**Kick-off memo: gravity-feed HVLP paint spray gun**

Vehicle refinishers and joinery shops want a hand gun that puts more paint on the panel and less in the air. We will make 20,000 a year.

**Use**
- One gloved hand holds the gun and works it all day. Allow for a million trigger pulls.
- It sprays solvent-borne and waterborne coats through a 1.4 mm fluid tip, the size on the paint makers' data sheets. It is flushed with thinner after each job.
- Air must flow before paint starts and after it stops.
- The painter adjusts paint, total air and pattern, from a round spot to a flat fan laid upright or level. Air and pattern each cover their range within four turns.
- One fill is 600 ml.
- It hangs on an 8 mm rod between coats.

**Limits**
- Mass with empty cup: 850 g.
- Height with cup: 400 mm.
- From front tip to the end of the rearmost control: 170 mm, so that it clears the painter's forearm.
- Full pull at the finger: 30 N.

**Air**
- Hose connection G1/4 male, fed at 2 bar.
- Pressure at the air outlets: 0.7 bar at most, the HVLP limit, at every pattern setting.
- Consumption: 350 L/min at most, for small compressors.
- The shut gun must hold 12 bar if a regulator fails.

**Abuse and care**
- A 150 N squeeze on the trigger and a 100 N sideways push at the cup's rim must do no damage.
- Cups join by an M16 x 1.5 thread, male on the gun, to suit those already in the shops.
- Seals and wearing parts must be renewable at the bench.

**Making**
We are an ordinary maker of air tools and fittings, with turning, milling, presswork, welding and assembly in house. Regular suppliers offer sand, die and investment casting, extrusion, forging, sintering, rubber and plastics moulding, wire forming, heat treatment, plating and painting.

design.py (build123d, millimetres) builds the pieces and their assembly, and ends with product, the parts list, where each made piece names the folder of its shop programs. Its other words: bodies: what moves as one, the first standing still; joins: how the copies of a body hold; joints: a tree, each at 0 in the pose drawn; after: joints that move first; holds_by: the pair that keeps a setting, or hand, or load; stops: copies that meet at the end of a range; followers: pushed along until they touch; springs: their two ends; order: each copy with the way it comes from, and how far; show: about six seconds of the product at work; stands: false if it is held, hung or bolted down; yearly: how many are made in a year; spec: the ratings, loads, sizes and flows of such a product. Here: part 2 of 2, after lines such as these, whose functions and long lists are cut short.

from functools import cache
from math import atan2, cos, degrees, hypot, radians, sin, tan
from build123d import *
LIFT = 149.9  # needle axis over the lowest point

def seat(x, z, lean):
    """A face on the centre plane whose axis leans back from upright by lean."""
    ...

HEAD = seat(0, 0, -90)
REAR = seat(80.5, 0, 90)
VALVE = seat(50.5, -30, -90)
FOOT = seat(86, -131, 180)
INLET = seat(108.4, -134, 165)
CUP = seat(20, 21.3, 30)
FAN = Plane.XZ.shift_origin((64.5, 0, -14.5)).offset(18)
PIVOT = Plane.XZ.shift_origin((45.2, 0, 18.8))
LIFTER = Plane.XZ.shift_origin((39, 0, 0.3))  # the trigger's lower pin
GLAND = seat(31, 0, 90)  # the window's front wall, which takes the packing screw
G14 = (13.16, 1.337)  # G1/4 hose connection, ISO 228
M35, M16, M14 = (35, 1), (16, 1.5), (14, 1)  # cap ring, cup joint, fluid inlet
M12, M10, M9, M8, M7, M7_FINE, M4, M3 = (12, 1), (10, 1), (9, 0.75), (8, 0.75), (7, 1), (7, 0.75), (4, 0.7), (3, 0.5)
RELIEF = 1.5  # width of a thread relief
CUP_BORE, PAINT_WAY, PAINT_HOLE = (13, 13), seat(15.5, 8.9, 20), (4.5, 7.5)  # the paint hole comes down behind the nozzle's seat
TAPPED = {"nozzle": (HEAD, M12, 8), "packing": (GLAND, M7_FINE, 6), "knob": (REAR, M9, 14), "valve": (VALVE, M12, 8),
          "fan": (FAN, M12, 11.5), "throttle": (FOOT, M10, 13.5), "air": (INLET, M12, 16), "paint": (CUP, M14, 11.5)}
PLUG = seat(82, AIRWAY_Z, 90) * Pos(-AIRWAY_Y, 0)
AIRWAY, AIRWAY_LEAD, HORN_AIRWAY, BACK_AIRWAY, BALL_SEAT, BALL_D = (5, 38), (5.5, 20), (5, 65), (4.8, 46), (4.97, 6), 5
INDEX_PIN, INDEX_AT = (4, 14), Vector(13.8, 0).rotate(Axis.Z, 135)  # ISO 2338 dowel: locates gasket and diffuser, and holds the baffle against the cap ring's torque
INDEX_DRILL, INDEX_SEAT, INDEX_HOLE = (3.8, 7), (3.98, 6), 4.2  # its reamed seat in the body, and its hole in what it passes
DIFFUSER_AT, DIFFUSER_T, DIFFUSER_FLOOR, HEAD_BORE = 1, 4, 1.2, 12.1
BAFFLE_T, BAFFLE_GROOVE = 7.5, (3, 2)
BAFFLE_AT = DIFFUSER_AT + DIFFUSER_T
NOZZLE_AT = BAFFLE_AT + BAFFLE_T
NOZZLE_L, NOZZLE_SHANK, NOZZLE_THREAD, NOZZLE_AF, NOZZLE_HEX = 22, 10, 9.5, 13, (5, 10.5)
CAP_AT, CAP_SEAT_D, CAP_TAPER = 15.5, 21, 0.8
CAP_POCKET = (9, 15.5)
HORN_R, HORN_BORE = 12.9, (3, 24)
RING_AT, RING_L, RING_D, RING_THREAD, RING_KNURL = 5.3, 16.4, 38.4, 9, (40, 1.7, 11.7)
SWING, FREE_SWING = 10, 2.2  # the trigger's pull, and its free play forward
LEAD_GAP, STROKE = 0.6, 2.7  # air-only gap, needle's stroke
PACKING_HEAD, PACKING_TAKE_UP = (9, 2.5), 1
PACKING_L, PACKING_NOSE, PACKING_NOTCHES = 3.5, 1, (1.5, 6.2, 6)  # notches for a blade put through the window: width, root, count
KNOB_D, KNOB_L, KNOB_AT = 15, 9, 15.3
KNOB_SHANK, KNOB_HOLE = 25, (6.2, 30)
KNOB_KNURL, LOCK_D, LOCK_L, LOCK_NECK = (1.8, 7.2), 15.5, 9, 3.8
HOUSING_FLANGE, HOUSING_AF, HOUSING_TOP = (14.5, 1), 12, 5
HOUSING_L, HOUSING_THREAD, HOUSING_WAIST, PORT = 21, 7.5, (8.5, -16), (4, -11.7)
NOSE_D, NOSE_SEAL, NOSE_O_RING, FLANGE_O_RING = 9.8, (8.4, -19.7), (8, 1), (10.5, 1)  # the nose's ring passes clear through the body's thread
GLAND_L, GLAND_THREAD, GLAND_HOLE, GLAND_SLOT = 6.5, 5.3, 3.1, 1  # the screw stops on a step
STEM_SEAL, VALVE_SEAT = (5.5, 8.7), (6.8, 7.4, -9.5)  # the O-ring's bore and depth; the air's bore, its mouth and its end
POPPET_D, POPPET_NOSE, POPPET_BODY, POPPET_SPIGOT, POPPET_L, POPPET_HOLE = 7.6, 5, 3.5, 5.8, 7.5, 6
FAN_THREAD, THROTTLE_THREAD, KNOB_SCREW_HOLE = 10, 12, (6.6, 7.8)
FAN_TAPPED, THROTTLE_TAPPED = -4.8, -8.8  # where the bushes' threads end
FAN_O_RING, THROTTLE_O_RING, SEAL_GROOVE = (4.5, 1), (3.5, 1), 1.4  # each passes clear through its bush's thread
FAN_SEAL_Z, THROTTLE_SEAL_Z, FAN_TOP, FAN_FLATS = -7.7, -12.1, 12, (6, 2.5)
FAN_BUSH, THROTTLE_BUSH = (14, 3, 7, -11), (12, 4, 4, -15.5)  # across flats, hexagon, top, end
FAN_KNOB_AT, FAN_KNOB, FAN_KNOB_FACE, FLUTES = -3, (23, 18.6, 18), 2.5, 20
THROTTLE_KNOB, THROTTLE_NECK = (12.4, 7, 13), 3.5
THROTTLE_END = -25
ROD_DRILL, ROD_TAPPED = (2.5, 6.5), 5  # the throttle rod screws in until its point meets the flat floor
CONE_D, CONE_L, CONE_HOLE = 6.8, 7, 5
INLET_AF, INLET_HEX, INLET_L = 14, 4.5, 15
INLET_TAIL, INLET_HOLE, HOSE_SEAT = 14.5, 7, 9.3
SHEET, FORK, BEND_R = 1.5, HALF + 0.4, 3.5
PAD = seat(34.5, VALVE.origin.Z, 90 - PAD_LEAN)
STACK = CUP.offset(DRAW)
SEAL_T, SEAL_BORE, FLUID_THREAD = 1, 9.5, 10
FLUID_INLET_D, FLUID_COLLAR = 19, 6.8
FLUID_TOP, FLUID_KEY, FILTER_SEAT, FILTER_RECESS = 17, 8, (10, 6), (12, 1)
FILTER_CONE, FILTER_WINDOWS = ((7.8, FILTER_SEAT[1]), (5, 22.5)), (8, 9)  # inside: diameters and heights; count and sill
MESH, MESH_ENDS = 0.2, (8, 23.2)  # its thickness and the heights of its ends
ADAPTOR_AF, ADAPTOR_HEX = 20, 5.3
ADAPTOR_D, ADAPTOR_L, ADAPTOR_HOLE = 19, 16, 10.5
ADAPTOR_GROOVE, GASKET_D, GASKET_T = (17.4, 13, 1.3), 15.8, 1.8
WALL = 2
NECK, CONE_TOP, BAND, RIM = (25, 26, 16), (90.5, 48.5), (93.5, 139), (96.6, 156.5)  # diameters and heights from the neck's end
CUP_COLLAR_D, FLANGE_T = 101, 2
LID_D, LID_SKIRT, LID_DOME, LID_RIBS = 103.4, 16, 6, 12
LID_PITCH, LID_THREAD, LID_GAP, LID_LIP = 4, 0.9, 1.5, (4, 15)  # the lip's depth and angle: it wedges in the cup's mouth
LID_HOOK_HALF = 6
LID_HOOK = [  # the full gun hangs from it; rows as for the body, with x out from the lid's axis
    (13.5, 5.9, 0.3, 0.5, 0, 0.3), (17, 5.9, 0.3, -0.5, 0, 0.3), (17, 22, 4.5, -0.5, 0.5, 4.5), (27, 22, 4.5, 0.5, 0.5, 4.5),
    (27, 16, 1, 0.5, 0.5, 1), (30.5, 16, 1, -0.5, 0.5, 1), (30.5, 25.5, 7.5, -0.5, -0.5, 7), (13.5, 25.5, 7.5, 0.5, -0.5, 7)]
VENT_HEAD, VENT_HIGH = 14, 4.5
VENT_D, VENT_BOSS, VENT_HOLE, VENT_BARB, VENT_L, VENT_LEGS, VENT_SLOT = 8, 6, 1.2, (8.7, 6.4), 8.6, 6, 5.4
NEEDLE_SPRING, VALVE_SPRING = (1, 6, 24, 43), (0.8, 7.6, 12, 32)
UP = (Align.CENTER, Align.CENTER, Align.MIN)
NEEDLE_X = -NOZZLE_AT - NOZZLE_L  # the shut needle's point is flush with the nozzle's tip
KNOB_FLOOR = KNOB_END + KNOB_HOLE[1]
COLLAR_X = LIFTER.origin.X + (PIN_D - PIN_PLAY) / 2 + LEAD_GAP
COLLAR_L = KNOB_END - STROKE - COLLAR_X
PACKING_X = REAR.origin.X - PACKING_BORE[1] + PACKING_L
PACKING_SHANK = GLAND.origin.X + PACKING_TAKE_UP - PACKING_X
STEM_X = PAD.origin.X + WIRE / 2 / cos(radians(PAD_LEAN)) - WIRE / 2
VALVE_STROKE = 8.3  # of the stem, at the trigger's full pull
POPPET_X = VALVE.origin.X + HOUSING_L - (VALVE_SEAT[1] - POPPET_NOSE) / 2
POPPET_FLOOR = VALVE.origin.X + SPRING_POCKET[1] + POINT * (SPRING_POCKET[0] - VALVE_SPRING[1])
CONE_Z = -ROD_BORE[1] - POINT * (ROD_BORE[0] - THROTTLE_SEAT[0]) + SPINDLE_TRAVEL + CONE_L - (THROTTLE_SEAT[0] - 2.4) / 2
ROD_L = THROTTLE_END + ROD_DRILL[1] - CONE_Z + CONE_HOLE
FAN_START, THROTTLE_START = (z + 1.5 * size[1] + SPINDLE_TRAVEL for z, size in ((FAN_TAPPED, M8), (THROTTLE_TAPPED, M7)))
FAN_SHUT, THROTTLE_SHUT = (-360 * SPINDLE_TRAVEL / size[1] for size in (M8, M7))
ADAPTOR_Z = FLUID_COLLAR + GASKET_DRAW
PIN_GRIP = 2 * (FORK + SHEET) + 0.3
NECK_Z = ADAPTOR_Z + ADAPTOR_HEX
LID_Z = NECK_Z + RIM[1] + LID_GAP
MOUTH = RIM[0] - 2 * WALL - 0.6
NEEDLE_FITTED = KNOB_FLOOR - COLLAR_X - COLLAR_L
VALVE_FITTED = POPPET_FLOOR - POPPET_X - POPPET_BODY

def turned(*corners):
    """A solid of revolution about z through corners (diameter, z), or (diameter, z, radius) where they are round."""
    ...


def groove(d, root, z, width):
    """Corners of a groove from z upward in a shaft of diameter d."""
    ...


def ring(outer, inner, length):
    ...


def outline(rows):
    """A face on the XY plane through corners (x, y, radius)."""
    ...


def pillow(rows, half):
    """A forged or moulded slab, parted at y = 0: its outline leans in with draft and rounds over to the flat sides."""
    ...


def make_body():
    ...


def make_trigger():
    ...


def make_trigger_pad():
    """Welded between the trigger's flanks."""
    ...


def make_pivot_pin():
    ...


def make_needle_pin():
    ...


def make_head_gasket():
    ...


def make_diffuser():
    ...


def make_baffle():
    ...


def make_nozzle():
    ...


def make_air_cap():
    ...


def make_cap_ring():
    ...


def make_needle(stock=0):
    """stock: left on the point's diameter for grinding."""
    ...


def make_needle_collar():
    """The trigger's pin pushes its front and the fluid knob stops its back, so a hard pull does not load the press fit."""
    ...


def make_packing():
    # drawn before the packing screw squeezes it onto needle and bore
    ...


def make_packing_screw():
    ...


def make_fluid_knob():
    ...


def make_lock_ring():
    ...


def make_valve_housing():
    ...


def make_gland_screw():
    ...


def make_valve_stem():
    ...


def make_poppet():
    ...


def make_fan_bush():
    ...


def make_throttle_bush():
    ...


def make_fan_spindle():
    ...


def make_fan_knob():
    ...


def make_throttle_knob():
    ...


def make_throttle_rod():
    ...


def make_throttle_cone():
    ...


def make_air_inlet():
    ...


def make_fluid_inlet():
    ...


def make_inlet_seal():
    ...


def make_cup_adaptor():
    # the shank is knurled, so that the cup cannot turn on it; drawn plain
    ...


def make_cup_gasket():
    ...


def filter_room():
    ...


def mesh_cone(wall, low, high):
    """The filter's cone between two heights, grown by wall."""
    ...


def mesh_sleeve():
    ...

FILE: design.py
def make_filter():
    """Its flange lies in the fluid inlet's recess, under the cup gasket."""
    (d, deep), (recess, low), (count, sill) = FILTER_SEAT, FILTER_RECESS, FILTER_WINDOWS
    with BuildPart() as windows:  # they go down to the mesh, which spans them
        with BuildSketch(Plane.XY.offset(sill)):
            with PolarLocations(4.2, count):
                Rectangle(4.4, 1)
        extrude(amount=15.5, taper=-0.6)
        add(mesh_cone(MESH, deep, 25), mode=Mode.SUBTRACT)
    with BuildPart() as part:
        add(turned((0, 0.5), (d - 0.4, 0.5), (d - 0.25, deep - low), (recess - 0.25, deep - low), (recess - 0.3, deep - 0.1), (d - 0.1, deep - 0.1),
                   (7, 24), (2.4, 24, 0.5), (2, 29), (0, 29)))
        add([filter_room(), mesh_sleeve(), windows.part], mode=Mode.SUBTRACT)
    return part.part

def lid_thread(root, high, z, turns):
    """A ridge that winds up from height z on a wall of diameter root; high is negative on an inner wall."""
    sunk = -0.3 if high > 0 else 0.3
    with BuildPart() as part:
        with BuildSketch(Plane.XZ):
            Polygon(*[(root / 2 + r, z + h) for r, h in ((sunk, -1.2), (high, -0.4), (high, 0.4), (sunk, 1.2))][::1 if high > 0 else -1], align=None)
        sweep(path=Edge.make_helix(LID_PITCH, LID_PITCH * turns, root / 2, (0, 0, z)), is_frenet=True)
    return part.part


def cup_room():
    (neck, wide, high), (d, z), top = NECK, CONE_TOP, ADAPTOR_L - ADAPTOR_HEX
    return turned((0, top), (ADAPTOR_D + 0.6, top), (wide - 2 * WALL - 1, high + 0.5), (d - 2 * WALL, z + 0.8, 3), (BAND[0] - 2 * WALL, BAND[1] + 1),
                  (MOUTH - 0.4, BAND[1] + 4), (MOUTH, RIM[1]), (0, RIM[1]))


def make_cup():
    neck, wide, high = NECK
    with BuildPart() as part:
        add(turned((0, 0), (neck - 1.6, 0), (neck, 0.8), (wide, high, 2), CONE_TOP, (*BAND, 0.8), (CUP_COLLAR_D, BAND[1]),
                   (CUP_COLLAR_D, BAND[1] + FLANGE_T), (RIM[0], BAND[1] + FLANGE_T, 0.6), RIM, (0, RIM[1])))
        add(lid_thread(RIM[0], LID_THREAD, RIM[1] - 9, 1.5))
        add(cup_room(), mode=Mode.SUBTRACT)
        with Locations((0, 0, -ADAPTOR_HEX)):
            add(turned((0, 0), (ADAPTOR_D, 0), *groove(ADAPTOR_D, *ADAPTOR_GROOVE), (ADAPTOR_D, ADAPTOR_L), (0, ADAPTOR_L)), mode=Mode.SUBTRACT)
    return part.part


def make_lid():
    bore, crown, (deep, angle) = RIM[0] + 2 * LID_THREAD + 0.6, WALL + LID_DOME, LID_LIP
    lip, tip = (MOUTH + 2 * z * tan(radians(angle)) for z in (LID_GAP, LID_GAP - deep))
    with BuildPart() as part:
        with BuildSketch(Plane.XZ):
            add(outline([(bore / 2 + 0.15, -LID_SKIRT, 0), (LID_D / 2 + 0.2, -LID_SKIRT, 0), (LID_D / 2 - 0.2, WALL, 3), (lip / 2 - 4, WALL, 0), (10, crown, 0),
                         (VENT_D / 2, crown, 0), (VENT_D / 2 + 0.05, crown - VENT_BOSS, 0), (VENT_D / 2 + 1.4, crown - VENT_BOSS, 0), (VENT_D / 2 + 1.5, LID_DOME, 0.8),
                         (10, LID_DOME, 0), (lip / 2 - 4, 0, 0), (tip / 2 - 1.1, 0, 0.6), (tip / 2 - 1, -deep, 0), (tip / 2, -deep, 0), (lip / 2, 0, 0.5), (bore / 2 - 0.05, 0, 0.6)]))
        revolve(axis=Axis.Z)
        add(lid_thread(bore, -LID_THREAD, -LID_GAP - 9 - 1.35 - LID_PITCH / 2, 1.5).rotate(Axis.Z, 180))
        with Locations((0, 0, -LID_SKIRT)), PolarLocations(LID_D / 2, LID_RIBS):
            Cone(1.4, 1, LID_SKIRT - 3, align=UP)
        add(Rot(Z=-90) * pillow(LID_HOOK, LID_HOOK_HALF))  # on the side towards the hand
    return part.part


def make_vent_plug():
    """Its barbed legs snap under the lid's boss; their backs slope at 45 degrees, so that it pulls out for washing."""
    d, (barb, z) = VENT_D - 0.02, VENT_BARB
    with BuildPart() as part:
        add(turned((5.9, -VENT_L), (d - 0.4, -VENT_L), (barb, -z - 0.2), (barb, -z), (d, -z + (barb - d) / 2), (d, 0), (VENT_HEAD, 0), (VENT_HEAD - 0.4, VENT_HIGH, 0.6),
                   (VENT_HEAD - 3, VENT_HIGH), (VENT_HEAD - 3.4, 1.4, 0.6), (VENT_HOLE, 1.4), (VENT_HOLE, 0), (5.7, 0, 0.4)))
        with BuildSketch(Plane.XY.offset(-VENT_L)):
            with PolarLocations(d / 2, VENT_LEGS):
                Rectangle(3, 1)
        extrude(amount=VENT_SLOT, taper=1, mode=Mode.SUBTRACT)
    return part.part


def coil(spring, fitted):
    return ring(spring[1], spring[1] - 2 * spring[0], fitted)


def make_needle_spring():
    return coil(NEEDLE_SPRING, NEEDLE_FITTED)


def make_valve_spring():
    return coil(VALVE_SPRING, VALVE_FITTED)


# Bought parts
def o_ring(bore, cord):
    return Torus((bore + cord) / 2, cord / 2)


def e_clip(bore, outside, thick):
    with BuildPart() as part:
        add(ring(outside, bore, thick))
        Box(outside, 0.9 * bore, 3 * thick, align=(Align.MIN, Align.CENTER, Align.CENTER), mode=Mode.SUBTRACT)
    return part.part


def dowel(d, length):
    """ISO 2338."""
    return turned((0, 0), (d - 0.8, 0), (d, 0.4), (d, length - 0.4), (d - 0.8, length), (0, length))


def filter_mesh():
    """A sleeve of woven nylon; only the threads that run along it are drawn, and only in the windows."""
    count, sill = FILTER_WINDOWS
    with BuildPart() as part:
        add(mesh_sleeve())
        with BuildSketch(Plane.XY.offset(sill)):
            with PolarLocations(3, count), GridLocations(0, 1.7 * MESH, 1, 3):
                Rectangle(2.4, MESH)
        extrude(amount=FILTER_CONE[1][1] - sill, mode=Mode.SUBTRACT)
    return part.part


def cross_screw():
    """DIN 965 M4 x 8."""
    with BuildPart() as part:
        add(turned((0, -8), (3.2, -8), (4, -7.6), (4, -2.2), (7.5, -0.45), (7.5, 0), (0, 0)))
        with BuildSketch(Plane.XZ):
            Polygon((-2.2, 0), (-0.6, -2.2), (0.6, -2.2), (2.2, 0), align=None)
        with BuildSketch(Plane.YZ):
            Polygon((-2.2, 0), (-0.6, -2.2), (0.6, -2.2), (2.2, 0), align=None)
        extrude(amount=0.5, both=True, mode=Mode.SUBTRACT)
    return part.part


GUN = Pos(Z=LIFT)


def on(plane, z=0, turn=0):
    """A place on a seat's axis, z out from its face."""
    return GUN * plane.location * Pos(Z=z) * Rot(Z=turn)


def along(x, z=0):
    """A place on the needle's or the stem's axis, facing back."""
    return on(seat(x, z, 90))


if __name__ == "__main__":
    pin_clip = e_clip(6, 12, 0.7)
    valve_z, side = VALVE.origin.Z, FORK + SHEET
    assembly = Compound(children=[
        GUN * make_body(),  # Body-1
        GUN * PLUG * Pos(Z=-3.3) * Sphere(BALL_D / 2),  # Ball-1
        on(HEAD, -INDEX_SEAT[1]) * Pos(INDEX_AT) * dowel(*INDEX_PIN),  # Index pin-1
        on(HEAD) * make_head_gasket(),  # Head gasket-1

        on(HEAD, DIFFUSER_AT) * make_diffuser(),  # Diffuser-1
        on(HEAD, BAFFLE_AT) * make_baffle(),  # Baffle-1
        on(HEAD, NOZZLE_AT) * make_nozzle(),  # Nozzle-1
        on(HEAD, CAP_AT) * make_air_cap(),  # Air cap-1
        on(HEAD, RING_AT) * make_cap_ring(),  # Cap ring-1
        on(HEAD, -PACKING_X) * make_packing(),  # Packing-1
        on(GLAND, PACKING_TAKE_UP) * make_packing_screw(),  # Packing screw-1
        along(NEEDLE_X) * make_needle(),  # Needle-1
        along(COLLAR_X) * make_needle_collar(),  # Needle collar-1
        along(COLLAR_X + COLLAR_L) * make_needle_spring(),  # Needle spring-1
        on(REAR) * make_lock_ring(),  # Lock ring-1

        on(REAR, KNOB_AT) * make_fluid_knob(),  # Fluid knob-1
        on(VALVE, 0, 12) * make_valve_housing(),  # Valve housing-1
        on(VALVE, -RELIEF / 2) * o_ring(*FLANGE_O_RING),  # Flange O-ring-1
        on(VALVE, NOSE_SEAL[1] + SEAL_GROOVE / 2) * o_ring(*NOSE_O_RING),  # Housing O-ring-1
        on(VALVE, HOUSING_TOP - (GLAND_L + STEM_SEAL[1]) / 2) * o_ring(3, 1.5),  # Stem O-ring-1
        on(VALVE, HOUSING_TOP) * make_gland_screw(),  # Gland screw-1
        along(STEM_X, valve_z) * make_valve_stem(),  # Valve stem-1
        along(POPPET_X, valve_z) * make_poppet(),  # Poppet-1
        along(POPPET_X + POPPET_BODY, valve_z) * make_valve_spring(),  # Valve spring-1
        GUN * make_trigger(),  # Trigger-1
        on(PAD) * make_trigger_pad(),  # Trigger pad-1
        on(PIVOT, side) * make_pivot_pin(),  # Pivot pin-1
        on(LIFTER, side, -SWING / 2) * make_needle_pin(),  # Needle pin-1
        *[on(pin, side - PIN_GRIP - 0.7, 90) * pin_clip for pin in (PIVOT, LIFTER)],  # Pin clip
        on(FAN) * make_fan_bush(),  # Fan bush-1
        on(FAN) * make_fan_spindle(),  # Fan spindle-1
        on(FAN, FAN_BUSH[3] - 0.7) * e_clip(4, 9, 0.7),  # Fan clip-1
        on(FAN, FAN_KNOB_AT) * make_fan_knob(),  # Fan knob-1
        on(FAN, FAN_KNOB_AT + FAN_KNOB[2], -20) * cross_screw(),  # Knob screw-1
        on(FAN, FAN_SEAL_Z) * o_ring(*FAN_O_RING),  # Spindle O-ring-1
        on(FOOT, THROTTLE_SEAL_Z) * o_ring(*THROTTLE_O_RING),  # Throttle O-ring-1
        on(FOOT, 0, 40) * make_throttle_bush(),  # Throttle bush-1
        on(FOOT) * make_throttle_knob(),  # Throttle knob-1
        on(FOOT, THROTTLE_BUSH[3] - 0.6) * e_clip(3.2, 7, 0.6),  # Throttle clip-1
        on(FOOT, CONE_Z - CONE_HOLE) * make_throttle_rod(),  # Throttle rod-1
        on(FOOT, CONE_Z) * Rot(X=180) * make_throttle_cone(),  # Throttle cone-1
        on(INLET) * make_air_inlet(),  # Air inlet-1
        on(CUP, -CUP_BORE[1]) * make_inlet_seal(),  # Inlet seal-1
        on(STACK) * make_fluid_inlet(),  # Fluid inlet-1
        on(STACK, FLUID_TOP - FILTER_SEAT[1]) * make_filter(),  # Filter-1
        on(STACK, FLUID_TOP - FILTER_SEAT[1]) * filter_mesh(),  # Filter mesh-1
        on(STACK, FLUID_TOP) * make_cup_gasket(),  # Cup gasket-1
        on(STACK, ADAPTOR_Z, 20) * make_cup_adaptor(),  # Cup adaptor-1
        on(STACK, NECK_Z) * make_cup(),  # Cup-1
        on(STACK, LID_Z) * make_lid(),  # Lid-1
        on(STACK, LID_Z + WALL + LID_DOME) * make_vent_plug(),  # Vent plug-1
    ])


def made(name, material, finish, *threads):
    return {name: {"folder": name.lower().replace(" ", "_"), "material": material, "finish": finish, "threads": list(threads)}}


def thread(male, size, z0, z1, plane=Plane.XY):
    return {"male": male, "d": size[0], "pitch": size[1], "from": plane.offset(z0).origin, "to": plane.offset(z1).origin}


def at(plane, z=0):
    return on(plane, z).position


def screw(name, plane, pitch, turns, holds_by, **more):
    return {"name": name, "type": "screw", "on": "frame", "moves": name, "at": at(plane), "axis": plane.z_dir, "pitch": pitch,
            "range": [360 * t for t in turns], "holds_by": holds_by, **more}


def put(copy, way, travel, **more):
    return {"put": [copy], "from": way.z_dir if isinstance(way, Plane) else way, "travel": travel, **more}


def flow(of, bar, inlet, outlet, **shut):
    return {"of": of, "bar": bar, "in": inlet, "out": outlet, "open": {"trigger": SWING}, "shut": {"trigger": SWING, **shut}}


HOSE, PAINT, JET = at(INLET, INLET_L - 3), at(STACK, NECK_Z + CONE_TOP[1]), at(HEAD, NOZZLE_AT + NOZZLE_L - 0.2)
CAP_MOUTH, HORN = at(HEAD, CAP_AT + CAP_POCKET[1]) + (0, 0, CAP_POCKET[0] / 2 - 1), at(HEAD, CAP_AT + HORN_BORE[1] - 3) + (0, 0, HORN_R)
BRASS, STAINLESS, WIRE_STEEL, ACETAL = "brass C360", "stainless steel 303", "stainless steel 304", "acetal (POM)"
SEAL, A2 = {"material": "rubber FKM", "finish": "black rubber"}, {"material": WIRE_STEEL, "finish": "stainless steel"}
product = {
    "name": "Gravity-feed paint spray gun",
    "yearly": 20000,
    "pieces": {
        **made("Body", "aluminium 6061-T6", "#1a1ccf anodised aluminium", *[thread(False, size, 0, -deep, plane) for plane, size, deep in TAPPED.values()]),
        **made("Head gasket", "foam", "black plastic"),
        **made("Diffuser", ACETAL, "black plastic"),
        **made("Baffle", "aluminium 6061-T6", "aluminium", thread(True, M35, 0, BAFFLE_T)),
        **made("Nozzle", STAINLESS, "stainless steel", thread(True, M12, -NOZZLE_SHANK - NOZZLE_THREAD, -NOZZLE_SHANK - RELIEF)),
        **made("Air cap", "aluminium 6061-T6", "chrome"),
        **made("Cap ring", BRASS, "chrome", thread(False, M35, 0, RING_THREAD)),
        **made("Packing", "PTFE", "white plastic"),
        **made("Packing screw", BRASS, "chrome", thread(True, M7_FINE, PACKING_NOSE - PACKING_SHANK, -RELIEF)),
        **made("Needle", STAINLESS, "stainless steel"),
        **made("Needle collar", BRASS, "chrome"),
        **made("Needle spring", WIRE_STEEL, "stainless steel"),
        **made("Lock ring", BRASS, "chrome", thread(False, M9, 0, LOCK_L)),
        **made("Fluid knob", BRASS, "chrome", thread(True, M9, -KNOB_SHANK, -RELIEF)),
        **made("Valve housing", BRASS, "chrome", thread(True, M12, -HOUSING_THREAD, -RELIEF), thread(False, M7_FINE, HOUSING_TOP, HOUSING_TOP - GLAND_THREAD)),
        **made("Gland screw", BRASS, "chrome", thread(True, M7_FINE, 0.3 - GLAND_THREAD, 0)),
        **made("Valve stem", STAINLESS, "stainless steel"),
        **made("Poppet", ACETAL, "white plastic"),
        **made("Valve spring", WIRE_STEEL, "stainless steel"),
        **made("Trigger", "structural steel S355", "chrome"),  # the cold-forming grade S355MC
        **made("Trigger pad", "structural steel S355", "chrome"),
        **made("Pivot pin", WIRE_STEEL, "stainless steel"),
        **made("Needle pin", "stainless steel 420", "stainless steel"),
        **made("Fan bush", BRASS, "brass", thread(True, M12, -FAN_THREAD, -RELIEF), thread(False, M8, FAN_BUSH[2], FAN_TAPPED)),
        **made("Fan spindle", BRASS, "brass", thread(True, M8, FAN_START, FAN_TOP), thread(False, M4, FAN_TOP, FAN_TOP - KNOB_SCREW_HOLE[0])),
        **made("Fan knob", "zinc", "chrome"),
        **made("Throttle bush", BRASS, "chrome", thread(True, M10, -THROTTLE_THREAD, -RELIEF), thread(False, M7, THROTTLE_BUSH[2], THROTTLE_TAPPED)),
        **made("Throttle knob", BRASS, "chrome", thread(True, M7, THROTTLE_START, THROTTLE_NECK), thread(False, M3, THROTTLE_END, THROTTLE_END + ROD_TAPPED)),
        **made("Throttle rod", STAINLESS, "stainless steel", thread(True, M3, ROD_L - ROD_DRILL[1] - 1, ROD_L - ROD_DRILL[1] + ROD_TAPPED)),
        **made("Throttle cone", ACETAL, "white plastic"),
        **made("Air inlet", BRASS, "chrome", thread(True, M12, -INLET_TAIL, -RELIEF), thread(True, G14, INLET_HEX + 2, INLET_L)),
        **made("Inlet seal", "PTFE", "white plastic"),
        **made("Fluid inlet", STAINLESS, "stainless steel", thread(True, M14, -FLUID_THREAD, -RELIEF), thread(True, M16, FLUID_COLLAR + 2, FLUID_TOP)),
        **made("Filter", "PP", "white plastic"),
        **made("Cup gasket", "LDPE", "white plastic"),
        **made("Cup adaptor", BRASS, "brass", thread(False, M16, 0, 9)),
        **made("Cup", "PA6", "#f2f2f0 plastic"),
        **made("Lid", "PA6", "#f2f2f0 plastic"),
        **made("Vent plug", "LDPE", "#f2f2f0 plastic"),
        "Filter mesh": {"bought": "woven nylon filter mesh sleeve, 200 um", "material": "PA6", "finish": "white plastic"},
        "Ball": {"bought": "BALL 5", **A2},
        "Index pin": {"bought": "ISO2338 4x14", **A2},
        "Flange O-ring": {"bought": "ORING 10.5x1", **SEAL},
        "Housing O-ring": {"bought": "ORING 8x1", **SEAL},
        "Stem O-ring": {"bought": "ORING 3x1.5", **SEAL},
        "Spindle O-ring": {"bought": "ORING 4.5x1", **SEAL},
        "Throttle O-ring": {"bought": "ORING 3.5x1", **SEAL},
        "Pin clip": {"bought": "DIN6799 6", **A2},
        "Fan clip": {"bought": "DIN6799 4", **A2},
        "Throttle clip": {"bought": "DIN6799 3.2", **A2},
        "Knob screw": {"bought": "countersunk cross-recess screw DIN 965 M4x8", **A2, "threads": [thread(True, M4, -2.2, -8)]}},
    "bodies": {
        "frame": ["Body-1"],  # the pivot pin is free to turn in body and trigger
        "trigger": ["Trigger-1", "Trigger pad-1", "Needle pin-1", "Pin clip-2"],  # the needle pin turns in the fork, and the needle keeps its eye square
        "needle": ["Needle-1", "Needle collar-1"],
        "air valve": ["Valve stem-1", "Poppet-1"],
        "packing screw": ["Packing screw-1"],
        "fluid knob": ["Fluid knob-1"],
        "lock ring": ["Lock ring-1"],
        "fan": ["Fan spindle-1", "Fan clip-1", "Fan knob-1", "Knob screw-1", "Spindle O-ring-1"],
        "throttle": ["Throttle knob-1", "Throttle clip-1", "Throttle rod-1", "Throttle cone-1", "Throttle O-ring-1"],
        "cap ring": ["Cap ring-1"],
        "air cap": ["Air cap-1"],
        "cup": ["Cup-1", "Cup adaptor-1", "Cup gasket-1"],
        "lid": ["Lid-1", "Vent plug-1"]},
    "joins": [["Ball-1", "Body-1", "press"], ["Index pin-1", "Body-1", "press"],
              ["Needle collar-1", "Needle-1", "press"],
              ["Poppet-1", "Valve stem-1", "overmould"], ["Throttle cone-1", "Throttle rod-1", "overmould"], ["Cup-1", "Cup adaptor-1", "overmould"],
              ["Filter-1", "Filter mesh-1", "overmould"], ["Vent plug-1", "Lid-1", "snap"],
              ["Trigger pad-1", "Trigger-1", "weld"],  # a TIG seam at each end, before plating
              # medium-strength anaerobic sealant in the threads, which seals and locks them and breaks under hand tools
              *[[copy, "Body-1", "glue"] for copy in ("Air inlet-1", "Fluid inlet-1", "Fan bush-1", "Throttle bush-1")],
              ["Knob screw-1", "Fan spindle-1", "glue"], ["Throttle rod-1", "Throttle knob-1", "glue"]],
    "joints": [
        # trigger, needle and air valve end where the fluid knob is set here; with the knob further out the pad meets the valve housing 1.1 degrees later
        {"name": "trigger", "type": "hinge", "on": "frame", "moves": "trigger", "at": at(PIVOT), "axis": PIVOT.z_dir, "range": [-FREE_SWING, SWING], "holds_by": "hand"},
        {"name": "needle", "type": "slide", "on": "frame", "moves": "needle", "at": at(REAR), "axis": REAR.z_dir, "range": [0, STROKE]},
        {"name": "air valve", "type": "slide", "on": "frame", "moves": "air valve", "at": at(VALVE), "axis": REAR.z_dir, "range": [0, VALVE_STROKE]},
        # set through the window with the needle in; it also goes in by its take-up, as the packing is squeezed and wears
        screw("packing screw", GLAND, M7_FINE[1], (0, 1), ["Packing screw-1", "Packing-1"]),
        screw("fluid knob", REAR, M9[1], (-STROKE / M9[1], KNOB_SHANK / M9[1]), ["Lock ring-1", "Body-1"], after={"lock ring": 1440}, comes_out=True),  # free of the body after 13 turns
        screw("lock ring", REAR, M9[1], (0, (KNOB_AT - LOCK_L - RELIEF) / M9[1]), ["Lock ring-1", "Body-1"], on="fluid knob"),  # to the thread's end
        screw("fan", FAN, M8[1], (FAN_SHUT / 360, 0), ["Spindle O-ring-1", "Fan bush-1"]),
        screw("throttle", FOOT, M7[1], (THROTTLE_SHUT / 360, 0), ["Throttle O-ring-1", "Throttle bush-1"]),
        screw("cap ring", HEAD, M35[1], (0, 8), ["Cap ring-1", "Air cap-1"], comes_out=True),
        {"name": "air cap", "type": "hinge", "on": "frame", "moves": "air cap", "at": at(HEAD), "axis": HEAD.z_dir,
         "after": {"cap ring": 90}, "holds_by": ["Cap ring-1", "Air cap-1"]},
        screw("cup", CUP, M16[1], (0, 7), ["Cup gasket-1", "Fluid inlet-1"], comes_out=True),
        screw("lid", CUP, LID_PITCH, (0, 2.5), ["Lid-1", "Cup-1"], on="cup", comes_out=True)],
    "stops": [{"joint": "trigger", "at": -FREE_SWING, "between": ["Trigger-1", "Body-1"]},
              {"joint": "needle", "at": 0, "between": ["Needle-1", "Nozzle-1"]},
              {"joint": "needle", "at": STROKE, "between": ["Needle collar-1", "Fluid knob-1"]},
              {"joint": "air valve", "at": 0, "between": ["Poppet-1", "Valve housing-1"]},
              {"joint": "fan", "at": 0, "between": ["Fan clip-1", "Fan bush-1"]},
              {"joint": "fan", "at": FAN_SHUT, "between": ["Fan spindle-1", "Body-1"]},
              {"joint": "throttle", "at": 0, "between": ["Throttle clip-1", "Throttle bush-1"]},
              {"joint": "throttle", "at": THROTTLE_SHUT, "between": ["Throttle cone-1", "Body-1"]}],
    "followers": [{"joint": "air valve", "between": ["Valve stem-1", "Trigger pad-1"], "toward": -1},
                  {"joint": "needle", "between": ["Needle collar-1", "Needle pin-1"], "toward": -1}],
    "springs": [{"copy": "Needle spring-1", "from": ["needle", along(COLLAR_X + COLLAR_L).position], "to": ["fluid knob", along(KNOB_FLOOR).position]},
                {"copy": "Valve spring-1", "from": ["air valve", along(POPPET_X + POPPET_BODY, VALVE.origin.Z).position],
                 "to": ["frame", along(POPPET_FLOOR, VALVE.origin.Z).position]}],
    "order": [
        {"put": ["Body-1"]},
        put("Ball-1", REAR, 10), put("Index pin-1", HEAD, 10), put("Air inlet-1", INLET, 20), put("Inlet seal-1", CUP, 20), put("Fluid inlet-1", CUP, 20),
        {"group": "rod", "steps": [{"put": ["Throttle rod-1"]}, put("Throttle cone-1", -FOOT.z_dir, 10)]},  # moulded on
        {"group": "throttle", "steps": [
            {"put": ["Throttle knob-1"]}, put("Throttle O-ring-1", -FOOT.z_dir, 20), put("Throttle bush-1", -FOOT.z_dir, 35),
            put("Throttle clip-1", -FOOT.x_dir, 10), put("@rod", -FOOT.z_dir, 10)]},
        put("@throttle", FOOT, 95),
        {"group": "fan valve", "steps": [
            {"put": ["Fan spindle-1"]}, put("Spindle O-ring-1", -FAN.z_dir, 15), put("Fan bush-1", -FAN.z_dir, 30), put("Fan clip-1", -FAN.x_dir, 10)]},
        put("@fan valve", FAN, 25), put("Fan knob-1", FAN, 20), put("Knob screw-1", FAN, 12),
        put("Valve spring-1", VALVE, 55),
        {"group": "stem", "steps": [{"put": ["Valve stem-1"]}, put("Poppet-1", REAR, 10)]},  # moulded on
        {"group": "air valve", "steps": [
            {"put": ["Valve housing-1"]}, put("Stem O-ring-1", VALVE, 12), put("Gland screw-1", VALVE, 12),
            put("Flange O-ring-1", REAR, 25), put("Housing O-ring-1", REAR, 5), put("@stem", REAR, 45)]},
        put("@air valve", VALVE, 35),
        {"put": ["Packing-1"], "path": [[12, 0, 0], [0, -20, 0]]}, {"put": ["Packing screw-1"], "path": [[8, 0, 0], [0, -20, 0]]},  # through the window
        put("Head gasket-1", HEAD, 10), put("Diffuser-1", HEAD, 10), put("Baffle-1", HEAD, 10), put("Nozzle-1", HEAD, 25),
        put("Air cap-1", HEAD, 25), put("Cap ring-1", HEAD, 45),
        {"group": "trigger", "steps": [{"put": ["Trigger-1"]}, put("Trigger pad-1", PAD, 10)]},
        {"put": ["@trigger"], "path": [[-8, 0, -8], [0, 0, -45]]},
        put("Pivot pin-1", PIVOT, 30), put("Needle pin-1", LIFTER, 30), put("Pin clip-1", (0, 0, -1), 8), put("Pin clip-2", (0, 0, -1), 8),
        {"group": "needle", "steps": [{"put": ["Needle-1"]}, put("Needle collar-1", REAR, 10)]},
        put("@needle", REAR, 120), put("Needle spring-1", REAR, 50),
        {"group": "fluid knob", "steps": [{"put": ["Fluid knob-1"]}, put("Lock ring-1", HEAD, 25)]},
        put("@fluid knob", REAR, 35),
        {"group": "filter", "steps": [{"put": ["Filter mesh-1"]}, put("Filter-1", CUP, 25)]},  # moulded on
        put("@filter", CUP, 12),
        {"group": "cup", "steps": [{"put": ["Cup adaptor-1"]}, put("Cup-1", CUP, 15), put("Cup gasket-1", -CUP.z_dir, 15)]},  # the cup is moulded on
        put("@cup", CUP, 40), put("Lid-1", CUP, 20, lead=LID_PITCH, at=at(CUP)), put("Vent plug-1", CUP, 12)],
    "show": [{"move": {"trigger": 1.7}, "seconds": 0.7}, {"move": {"trigger": SWING}, "seconds": 0.8}, {"move": {"fan": -720}, "seconds": 1.5},
             {"move": {"fan": 0}, "seconds": 1}, {"move": {"trigger": 0}, "seconds": 0.7}, {"move": {"throttle": -450}, "seconds": 0.8},
             {"move": {"throttle": 0}, "seconds": 0.7}],
    "stands": False,

    "spec": {
        "size": [None, None, 345], "grams": 770,
        "mates": [["Air inlet-1", "G1/4"], ["Fluid inlet-1", "M16x1.5"]],
        "loads": [{"joint": "trigger", "newtons": 150}, {"in": "Body-1", "bar": 12}, {"on": "Cup-1", "newtons": 100, "way": [0, 1, 0]}],
        "work": [{"drive": "trigger", "by": "finger", "out": "needle", "travel": STROKE}],
        "flows": [flow("air", 2, HOSE, CAP_MOUTH, trigger=0), flow("air", 2, HOSE, CAP_MOUTH, throttle=THROTTLE_SHUT),
                  flow("air", 2, HOSE, HORN, fan=FAN_SHUT), flow("paint", 0.02, PAINT, JET, trigger=0)]},
}
